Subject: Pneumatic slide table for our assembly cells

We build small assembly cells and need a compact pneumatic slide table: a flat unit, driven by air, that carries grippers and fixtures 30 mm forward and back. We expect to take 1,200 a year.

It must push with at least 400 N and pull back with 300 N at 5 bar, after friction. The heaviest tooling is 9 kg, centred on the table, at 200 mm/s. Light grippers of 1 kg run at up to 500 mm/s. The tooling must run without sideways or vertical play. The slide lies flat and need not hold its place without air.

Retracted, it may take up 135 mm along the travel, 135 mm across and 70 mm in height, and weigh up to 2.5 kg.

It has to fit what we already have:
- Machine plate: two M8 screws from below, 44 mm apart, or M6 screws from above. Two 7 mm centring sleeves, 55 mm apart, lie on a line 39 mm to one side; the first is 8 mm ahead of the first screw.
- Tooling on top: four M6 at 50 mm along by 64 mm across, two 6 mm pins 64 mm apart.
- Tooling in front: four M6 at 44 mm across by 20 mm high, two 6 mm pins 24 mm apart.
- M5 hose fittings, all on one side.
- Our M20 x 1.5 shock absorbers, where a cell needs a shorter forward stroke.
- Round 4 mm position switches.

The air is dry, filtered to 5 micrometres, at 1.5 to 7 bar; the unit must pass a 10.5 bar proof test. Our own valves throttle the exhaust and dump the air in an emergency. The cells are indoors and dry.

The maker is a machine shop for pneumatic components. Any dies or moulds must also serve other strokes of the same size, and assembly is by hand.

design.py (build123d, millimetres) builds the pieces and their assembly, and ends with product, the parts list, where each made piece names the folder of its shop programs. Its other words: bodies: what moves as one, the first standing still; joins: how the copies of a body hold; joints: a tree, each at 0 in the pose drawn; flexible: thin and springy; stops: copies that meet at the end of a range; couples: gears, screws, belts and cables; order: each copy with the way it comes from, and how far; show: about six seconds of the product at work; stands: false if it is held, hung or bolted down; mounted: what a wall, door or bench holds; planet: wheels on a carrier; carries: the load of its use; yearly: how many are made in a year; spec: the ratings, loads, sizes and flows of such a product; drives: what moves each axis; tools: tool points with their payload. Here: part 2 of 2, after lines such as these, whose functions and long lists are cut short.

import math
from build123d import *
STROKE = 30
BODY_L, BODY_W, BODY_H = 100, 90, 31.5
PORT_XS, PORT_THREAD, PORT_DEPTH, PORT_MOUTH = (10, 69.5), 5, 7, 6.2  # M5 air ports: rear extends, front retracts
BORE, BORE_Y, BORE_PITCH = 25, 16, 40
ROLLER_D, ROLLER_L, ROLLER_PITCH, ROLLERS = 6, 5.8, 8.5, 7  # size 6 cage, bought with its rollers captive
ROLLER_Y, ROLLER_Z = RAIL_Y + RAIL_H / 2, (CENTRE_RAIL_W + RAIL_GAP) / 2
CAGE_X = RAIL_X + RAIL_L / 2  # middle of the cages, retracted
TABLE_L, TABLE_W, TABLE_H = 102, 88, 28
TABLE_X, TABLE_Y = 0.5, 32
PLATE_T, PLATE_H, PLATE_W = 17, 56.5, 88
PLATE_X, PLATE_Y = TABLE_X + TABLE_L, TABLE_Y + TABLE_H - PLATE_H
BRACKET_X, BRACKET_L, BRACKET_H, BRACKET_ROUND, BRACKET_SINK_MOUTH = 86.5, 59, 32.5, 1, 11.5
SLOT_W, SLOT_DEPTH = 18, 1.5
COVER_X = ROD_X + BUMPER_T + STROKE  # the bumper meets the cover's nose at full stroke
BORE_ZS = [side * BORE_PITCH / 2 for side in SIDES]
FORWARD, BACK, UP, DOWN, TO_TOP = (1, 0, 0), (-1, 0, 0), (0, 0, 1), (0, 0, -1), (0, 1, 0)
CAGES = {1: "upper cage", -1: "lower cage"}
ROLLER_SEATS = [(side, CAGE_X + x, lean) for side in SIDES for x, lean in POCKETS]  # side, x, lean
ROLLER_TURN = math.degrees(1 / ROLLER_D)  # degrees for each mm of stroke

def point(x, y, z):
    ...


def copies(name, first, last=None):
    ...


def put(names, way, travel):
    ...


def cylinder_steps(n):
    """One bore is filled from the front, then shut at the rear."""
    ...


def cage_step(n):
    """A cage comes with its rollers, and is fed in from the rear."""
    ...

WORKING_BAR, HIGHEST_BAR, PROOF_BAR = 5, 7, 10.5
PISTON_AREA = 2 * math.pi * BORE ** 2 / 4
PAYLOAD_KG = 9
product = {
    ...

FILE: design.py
    "joins": [
        # The balls go in with anaerobic sealant; rod, end and preload screws take threadlocker
        *[[name, "Body-1", "press"] for name in copies("Dowel", 1, 2) + copies("Passage plug", 1, 2)],
        *[[name, "Table-1", "press"] for name in copies("Dowel", 3, 5)],
        *[[name, "Body-1", "snap"] for name in copies("Circlip", 1, 4)],  # closed with pliers and let into their grooves
        *[[f"Rod bumper-{n}", f"Piston rod-{n}", "press"] for n in (1, 2)],  # stretched over the rod, and shut in between holder and cover
        *[[f"Piston-{n}", f"Piston rod-{n}", "glue"] for n in (1, 2)],  # screwed on with threadlocker
        *[[f"Wear ring-{n}", f"Piston-{n}", "snap"] for n in (1, 2)],
        ["Return damper-1", "End plate-1", "snap"],
    ],
    "joints": [
        {"name": "stroke", "type": "slide", "on": "frame", "moves": "table", "at": point(CAGE_X, ROLLER_Y, 0), "axis": FORWARD, "range": [0, STROKE]},
        *[{"name": name, "type": "slide", "on": "frame", "moves": name, "at": point(CAGE_X, ROLLER_Y, side * ROLLER_Z), "axis": FORWARD, "range": [0, STROKE / 2]}
          for side, name in CAGES.items()],
        # Each roller turns in its pocket of the cage
        *[{"name": f"roller {n}", "type": "hinge", "on": CAGES[side], "moves": f"roller {n}", "at": point(x, ROLLER_Y, side * ROLLER_Z), "axis": [0, side, -side * lean]}
          for n, (side, x, lean) in enumerate(ROLLER_SEATS, 1)],
    ],
    "stops": [
        {"joint": "stroke", "at": 0, "between": ["Return damper-1", "Body-1"]},
        {"joint": "stroke", "at": STROKE, "between": ["Rod bumper-1", "Rod cover-1"]},  # the other rod's bumper lands with it
    ],
    "couples": [
        {"follows": "upper cage", "drive": "stroke", "ratio": 0.5, "friction": True, "planet": True, "between": ["Roller-1", "Outer rail-1"]},
        {"follows": "lower cage", "drive": "stroke", "ratio": 0.5, "friction": True, "planet": True, "between": [f"Roller-{ROLLERS + 1}", "Outer rail-2"]},
        *[{"follows": f"roller {n}", "drive": "stroke", "ratio": ROLLER_TURN, "friction": True, "planet": True, "between": [f"Roller-{n}", "Centre rail-1"]}
          for n in range(1, len(ROLLER_SEATS) + 1)],
    ],
    # Both pistons drive. These are the forces extending, without friction; retracting they are 378 and 529 N
    "drives": [{"joint": "stroke", "by": ["Body-1", "Piston-1"], "rated": round(PISTON_AREA * WORKING_BAR / 10), "peak": round(PISTON_AREA * HIGHEST_BAR / 10),
                "speed": 500, "brake": False}],
    "tools": [{"on": "Table-1", "at": point(TABLE_X + TABLE_L / 2, TABLE_Y + TABLE_H, 0), "payload_kg": PAYLOAD_KG}],
    "order": [
        {"put": ["Body-1"]},
        put(copies("Passage plug", 1, 2), DOWN, 10), put(copies("Dowel", 1, 2), TO_TOP, 15),
        *cylinder_steps(1), *cylinder_steps(2),
        put(["Centre rail-1"], TO_TOP, 15), put(copies("Rail screw", 1, 4), TO_TOP, 25), put(copies("End screw", 1, 2), FORWARD, 15),
        {"group": "table", "steps": [
            {"put": ["Table-1"]}, put(["Dowel-3"], UP, 15), put(copies("Dowel", 4, 5), FORWARD, 15),
            put(copies("Outer rail", 1, 2), (0, -1, 0), 20), put(copies("Rail screw", 5, 12), TO_TOP, 25)]},
        # The lower rail's screws stay loose until the preload screws have taken out the play; the flared vees let the first rollers lift the table into line.
        put(["@table"], TO_TOP, 20), cage_step(1), cage_step(2),
        put(copies("End screw", 3, 4), BACK, 15), put(copies("Preload screw", 1, 4), DOWN, 25),
        put(copies("Thrust ring", 1, 2), FORWARD, 10),
        {"group": "end plate", "steps": [{"put": ["End plate-1"]}, put(["Return damper-1"], BACK, 15)]},
        put(["@end plate"], FORWARD, 15), put(copies("Plate screw", 1, 2), FORWARD, 30),
        put(copies("Floating bush", 1, 2), FORWARD, 20), put(copies("Rod screw", 1, 2), FORWARD, 30),
        # The bracket's arm is pushed forward until its foot bears on the slot's flanks, and is screwed down there.
        put(["Stop block-1"], UP, 15), put(["Bracket-1"], UP, 15), put(copies("Side screw", 1, 4), UP, 45),
    ],
    "show": [
        {"move": {"stroke": STROKE}, "seconds": 1.5}, {"move": {"stroke": STROKE}, "seconds": 0.5}, {"move": {"stroke": 0}, "seconds": 1.5},
        {"move": {"stroke": 0}, "seconds": 0.5}, {"move": {"stroke": STROKE}, "seconds": 0.5}, {"move": {"stroke": STROKE}, "seconds": 0.5},
        {"move": {"stroke": 0}, "seconds": 0.5},
    ],
    "carries": [{"on": ["Table-1"], "newtons": round(PAYLOAD_KG * 9.81)}],
    "stands": False, "mounted": ["Body-1"],  # in use the body is bolted to a machine
    "spec": {
        "size": [PLATE_X + PLATE_T, TABLE_Y + TABLE_H, BODY_W - SLOT_DEPTH + BRACKET_H],
        "grams": 1800,
        "mates": [["Body-1", "M5"], ["Body-1", "M8"], ["Bracket-1", "M20x1.5"], ["Table-1", "M6"], ["End plate-1", "M6"]],
        "loads": [{"in": "Body-1", "bar": PROOF_BAR}, {"joint": "stroke", "newtons": round(PISTON_AREA * HIGHEST_BAR / 10)}],
        "flows": [
            {"of": "air", "bar": HIGHEST_BAR, "in": point(PORT_XS[0], BORE_Y, BODY_W / 2 - 2), "out": point(PORT_XS[0], BORE_Y, BORE_ZS[1] - BORE / 2 + 1), "bore": 2},
            {"of": "air", "bar": HIGHEST_BAR, "in": point(PORT_XS[1], BORE_Y, BODY_W / 2 - 2), "out": point(COVER_X - 5, BORE_Y, BORE_ZS[1] - BORE / 2 + 3), "bore": 1.2},
        ],
    },
}
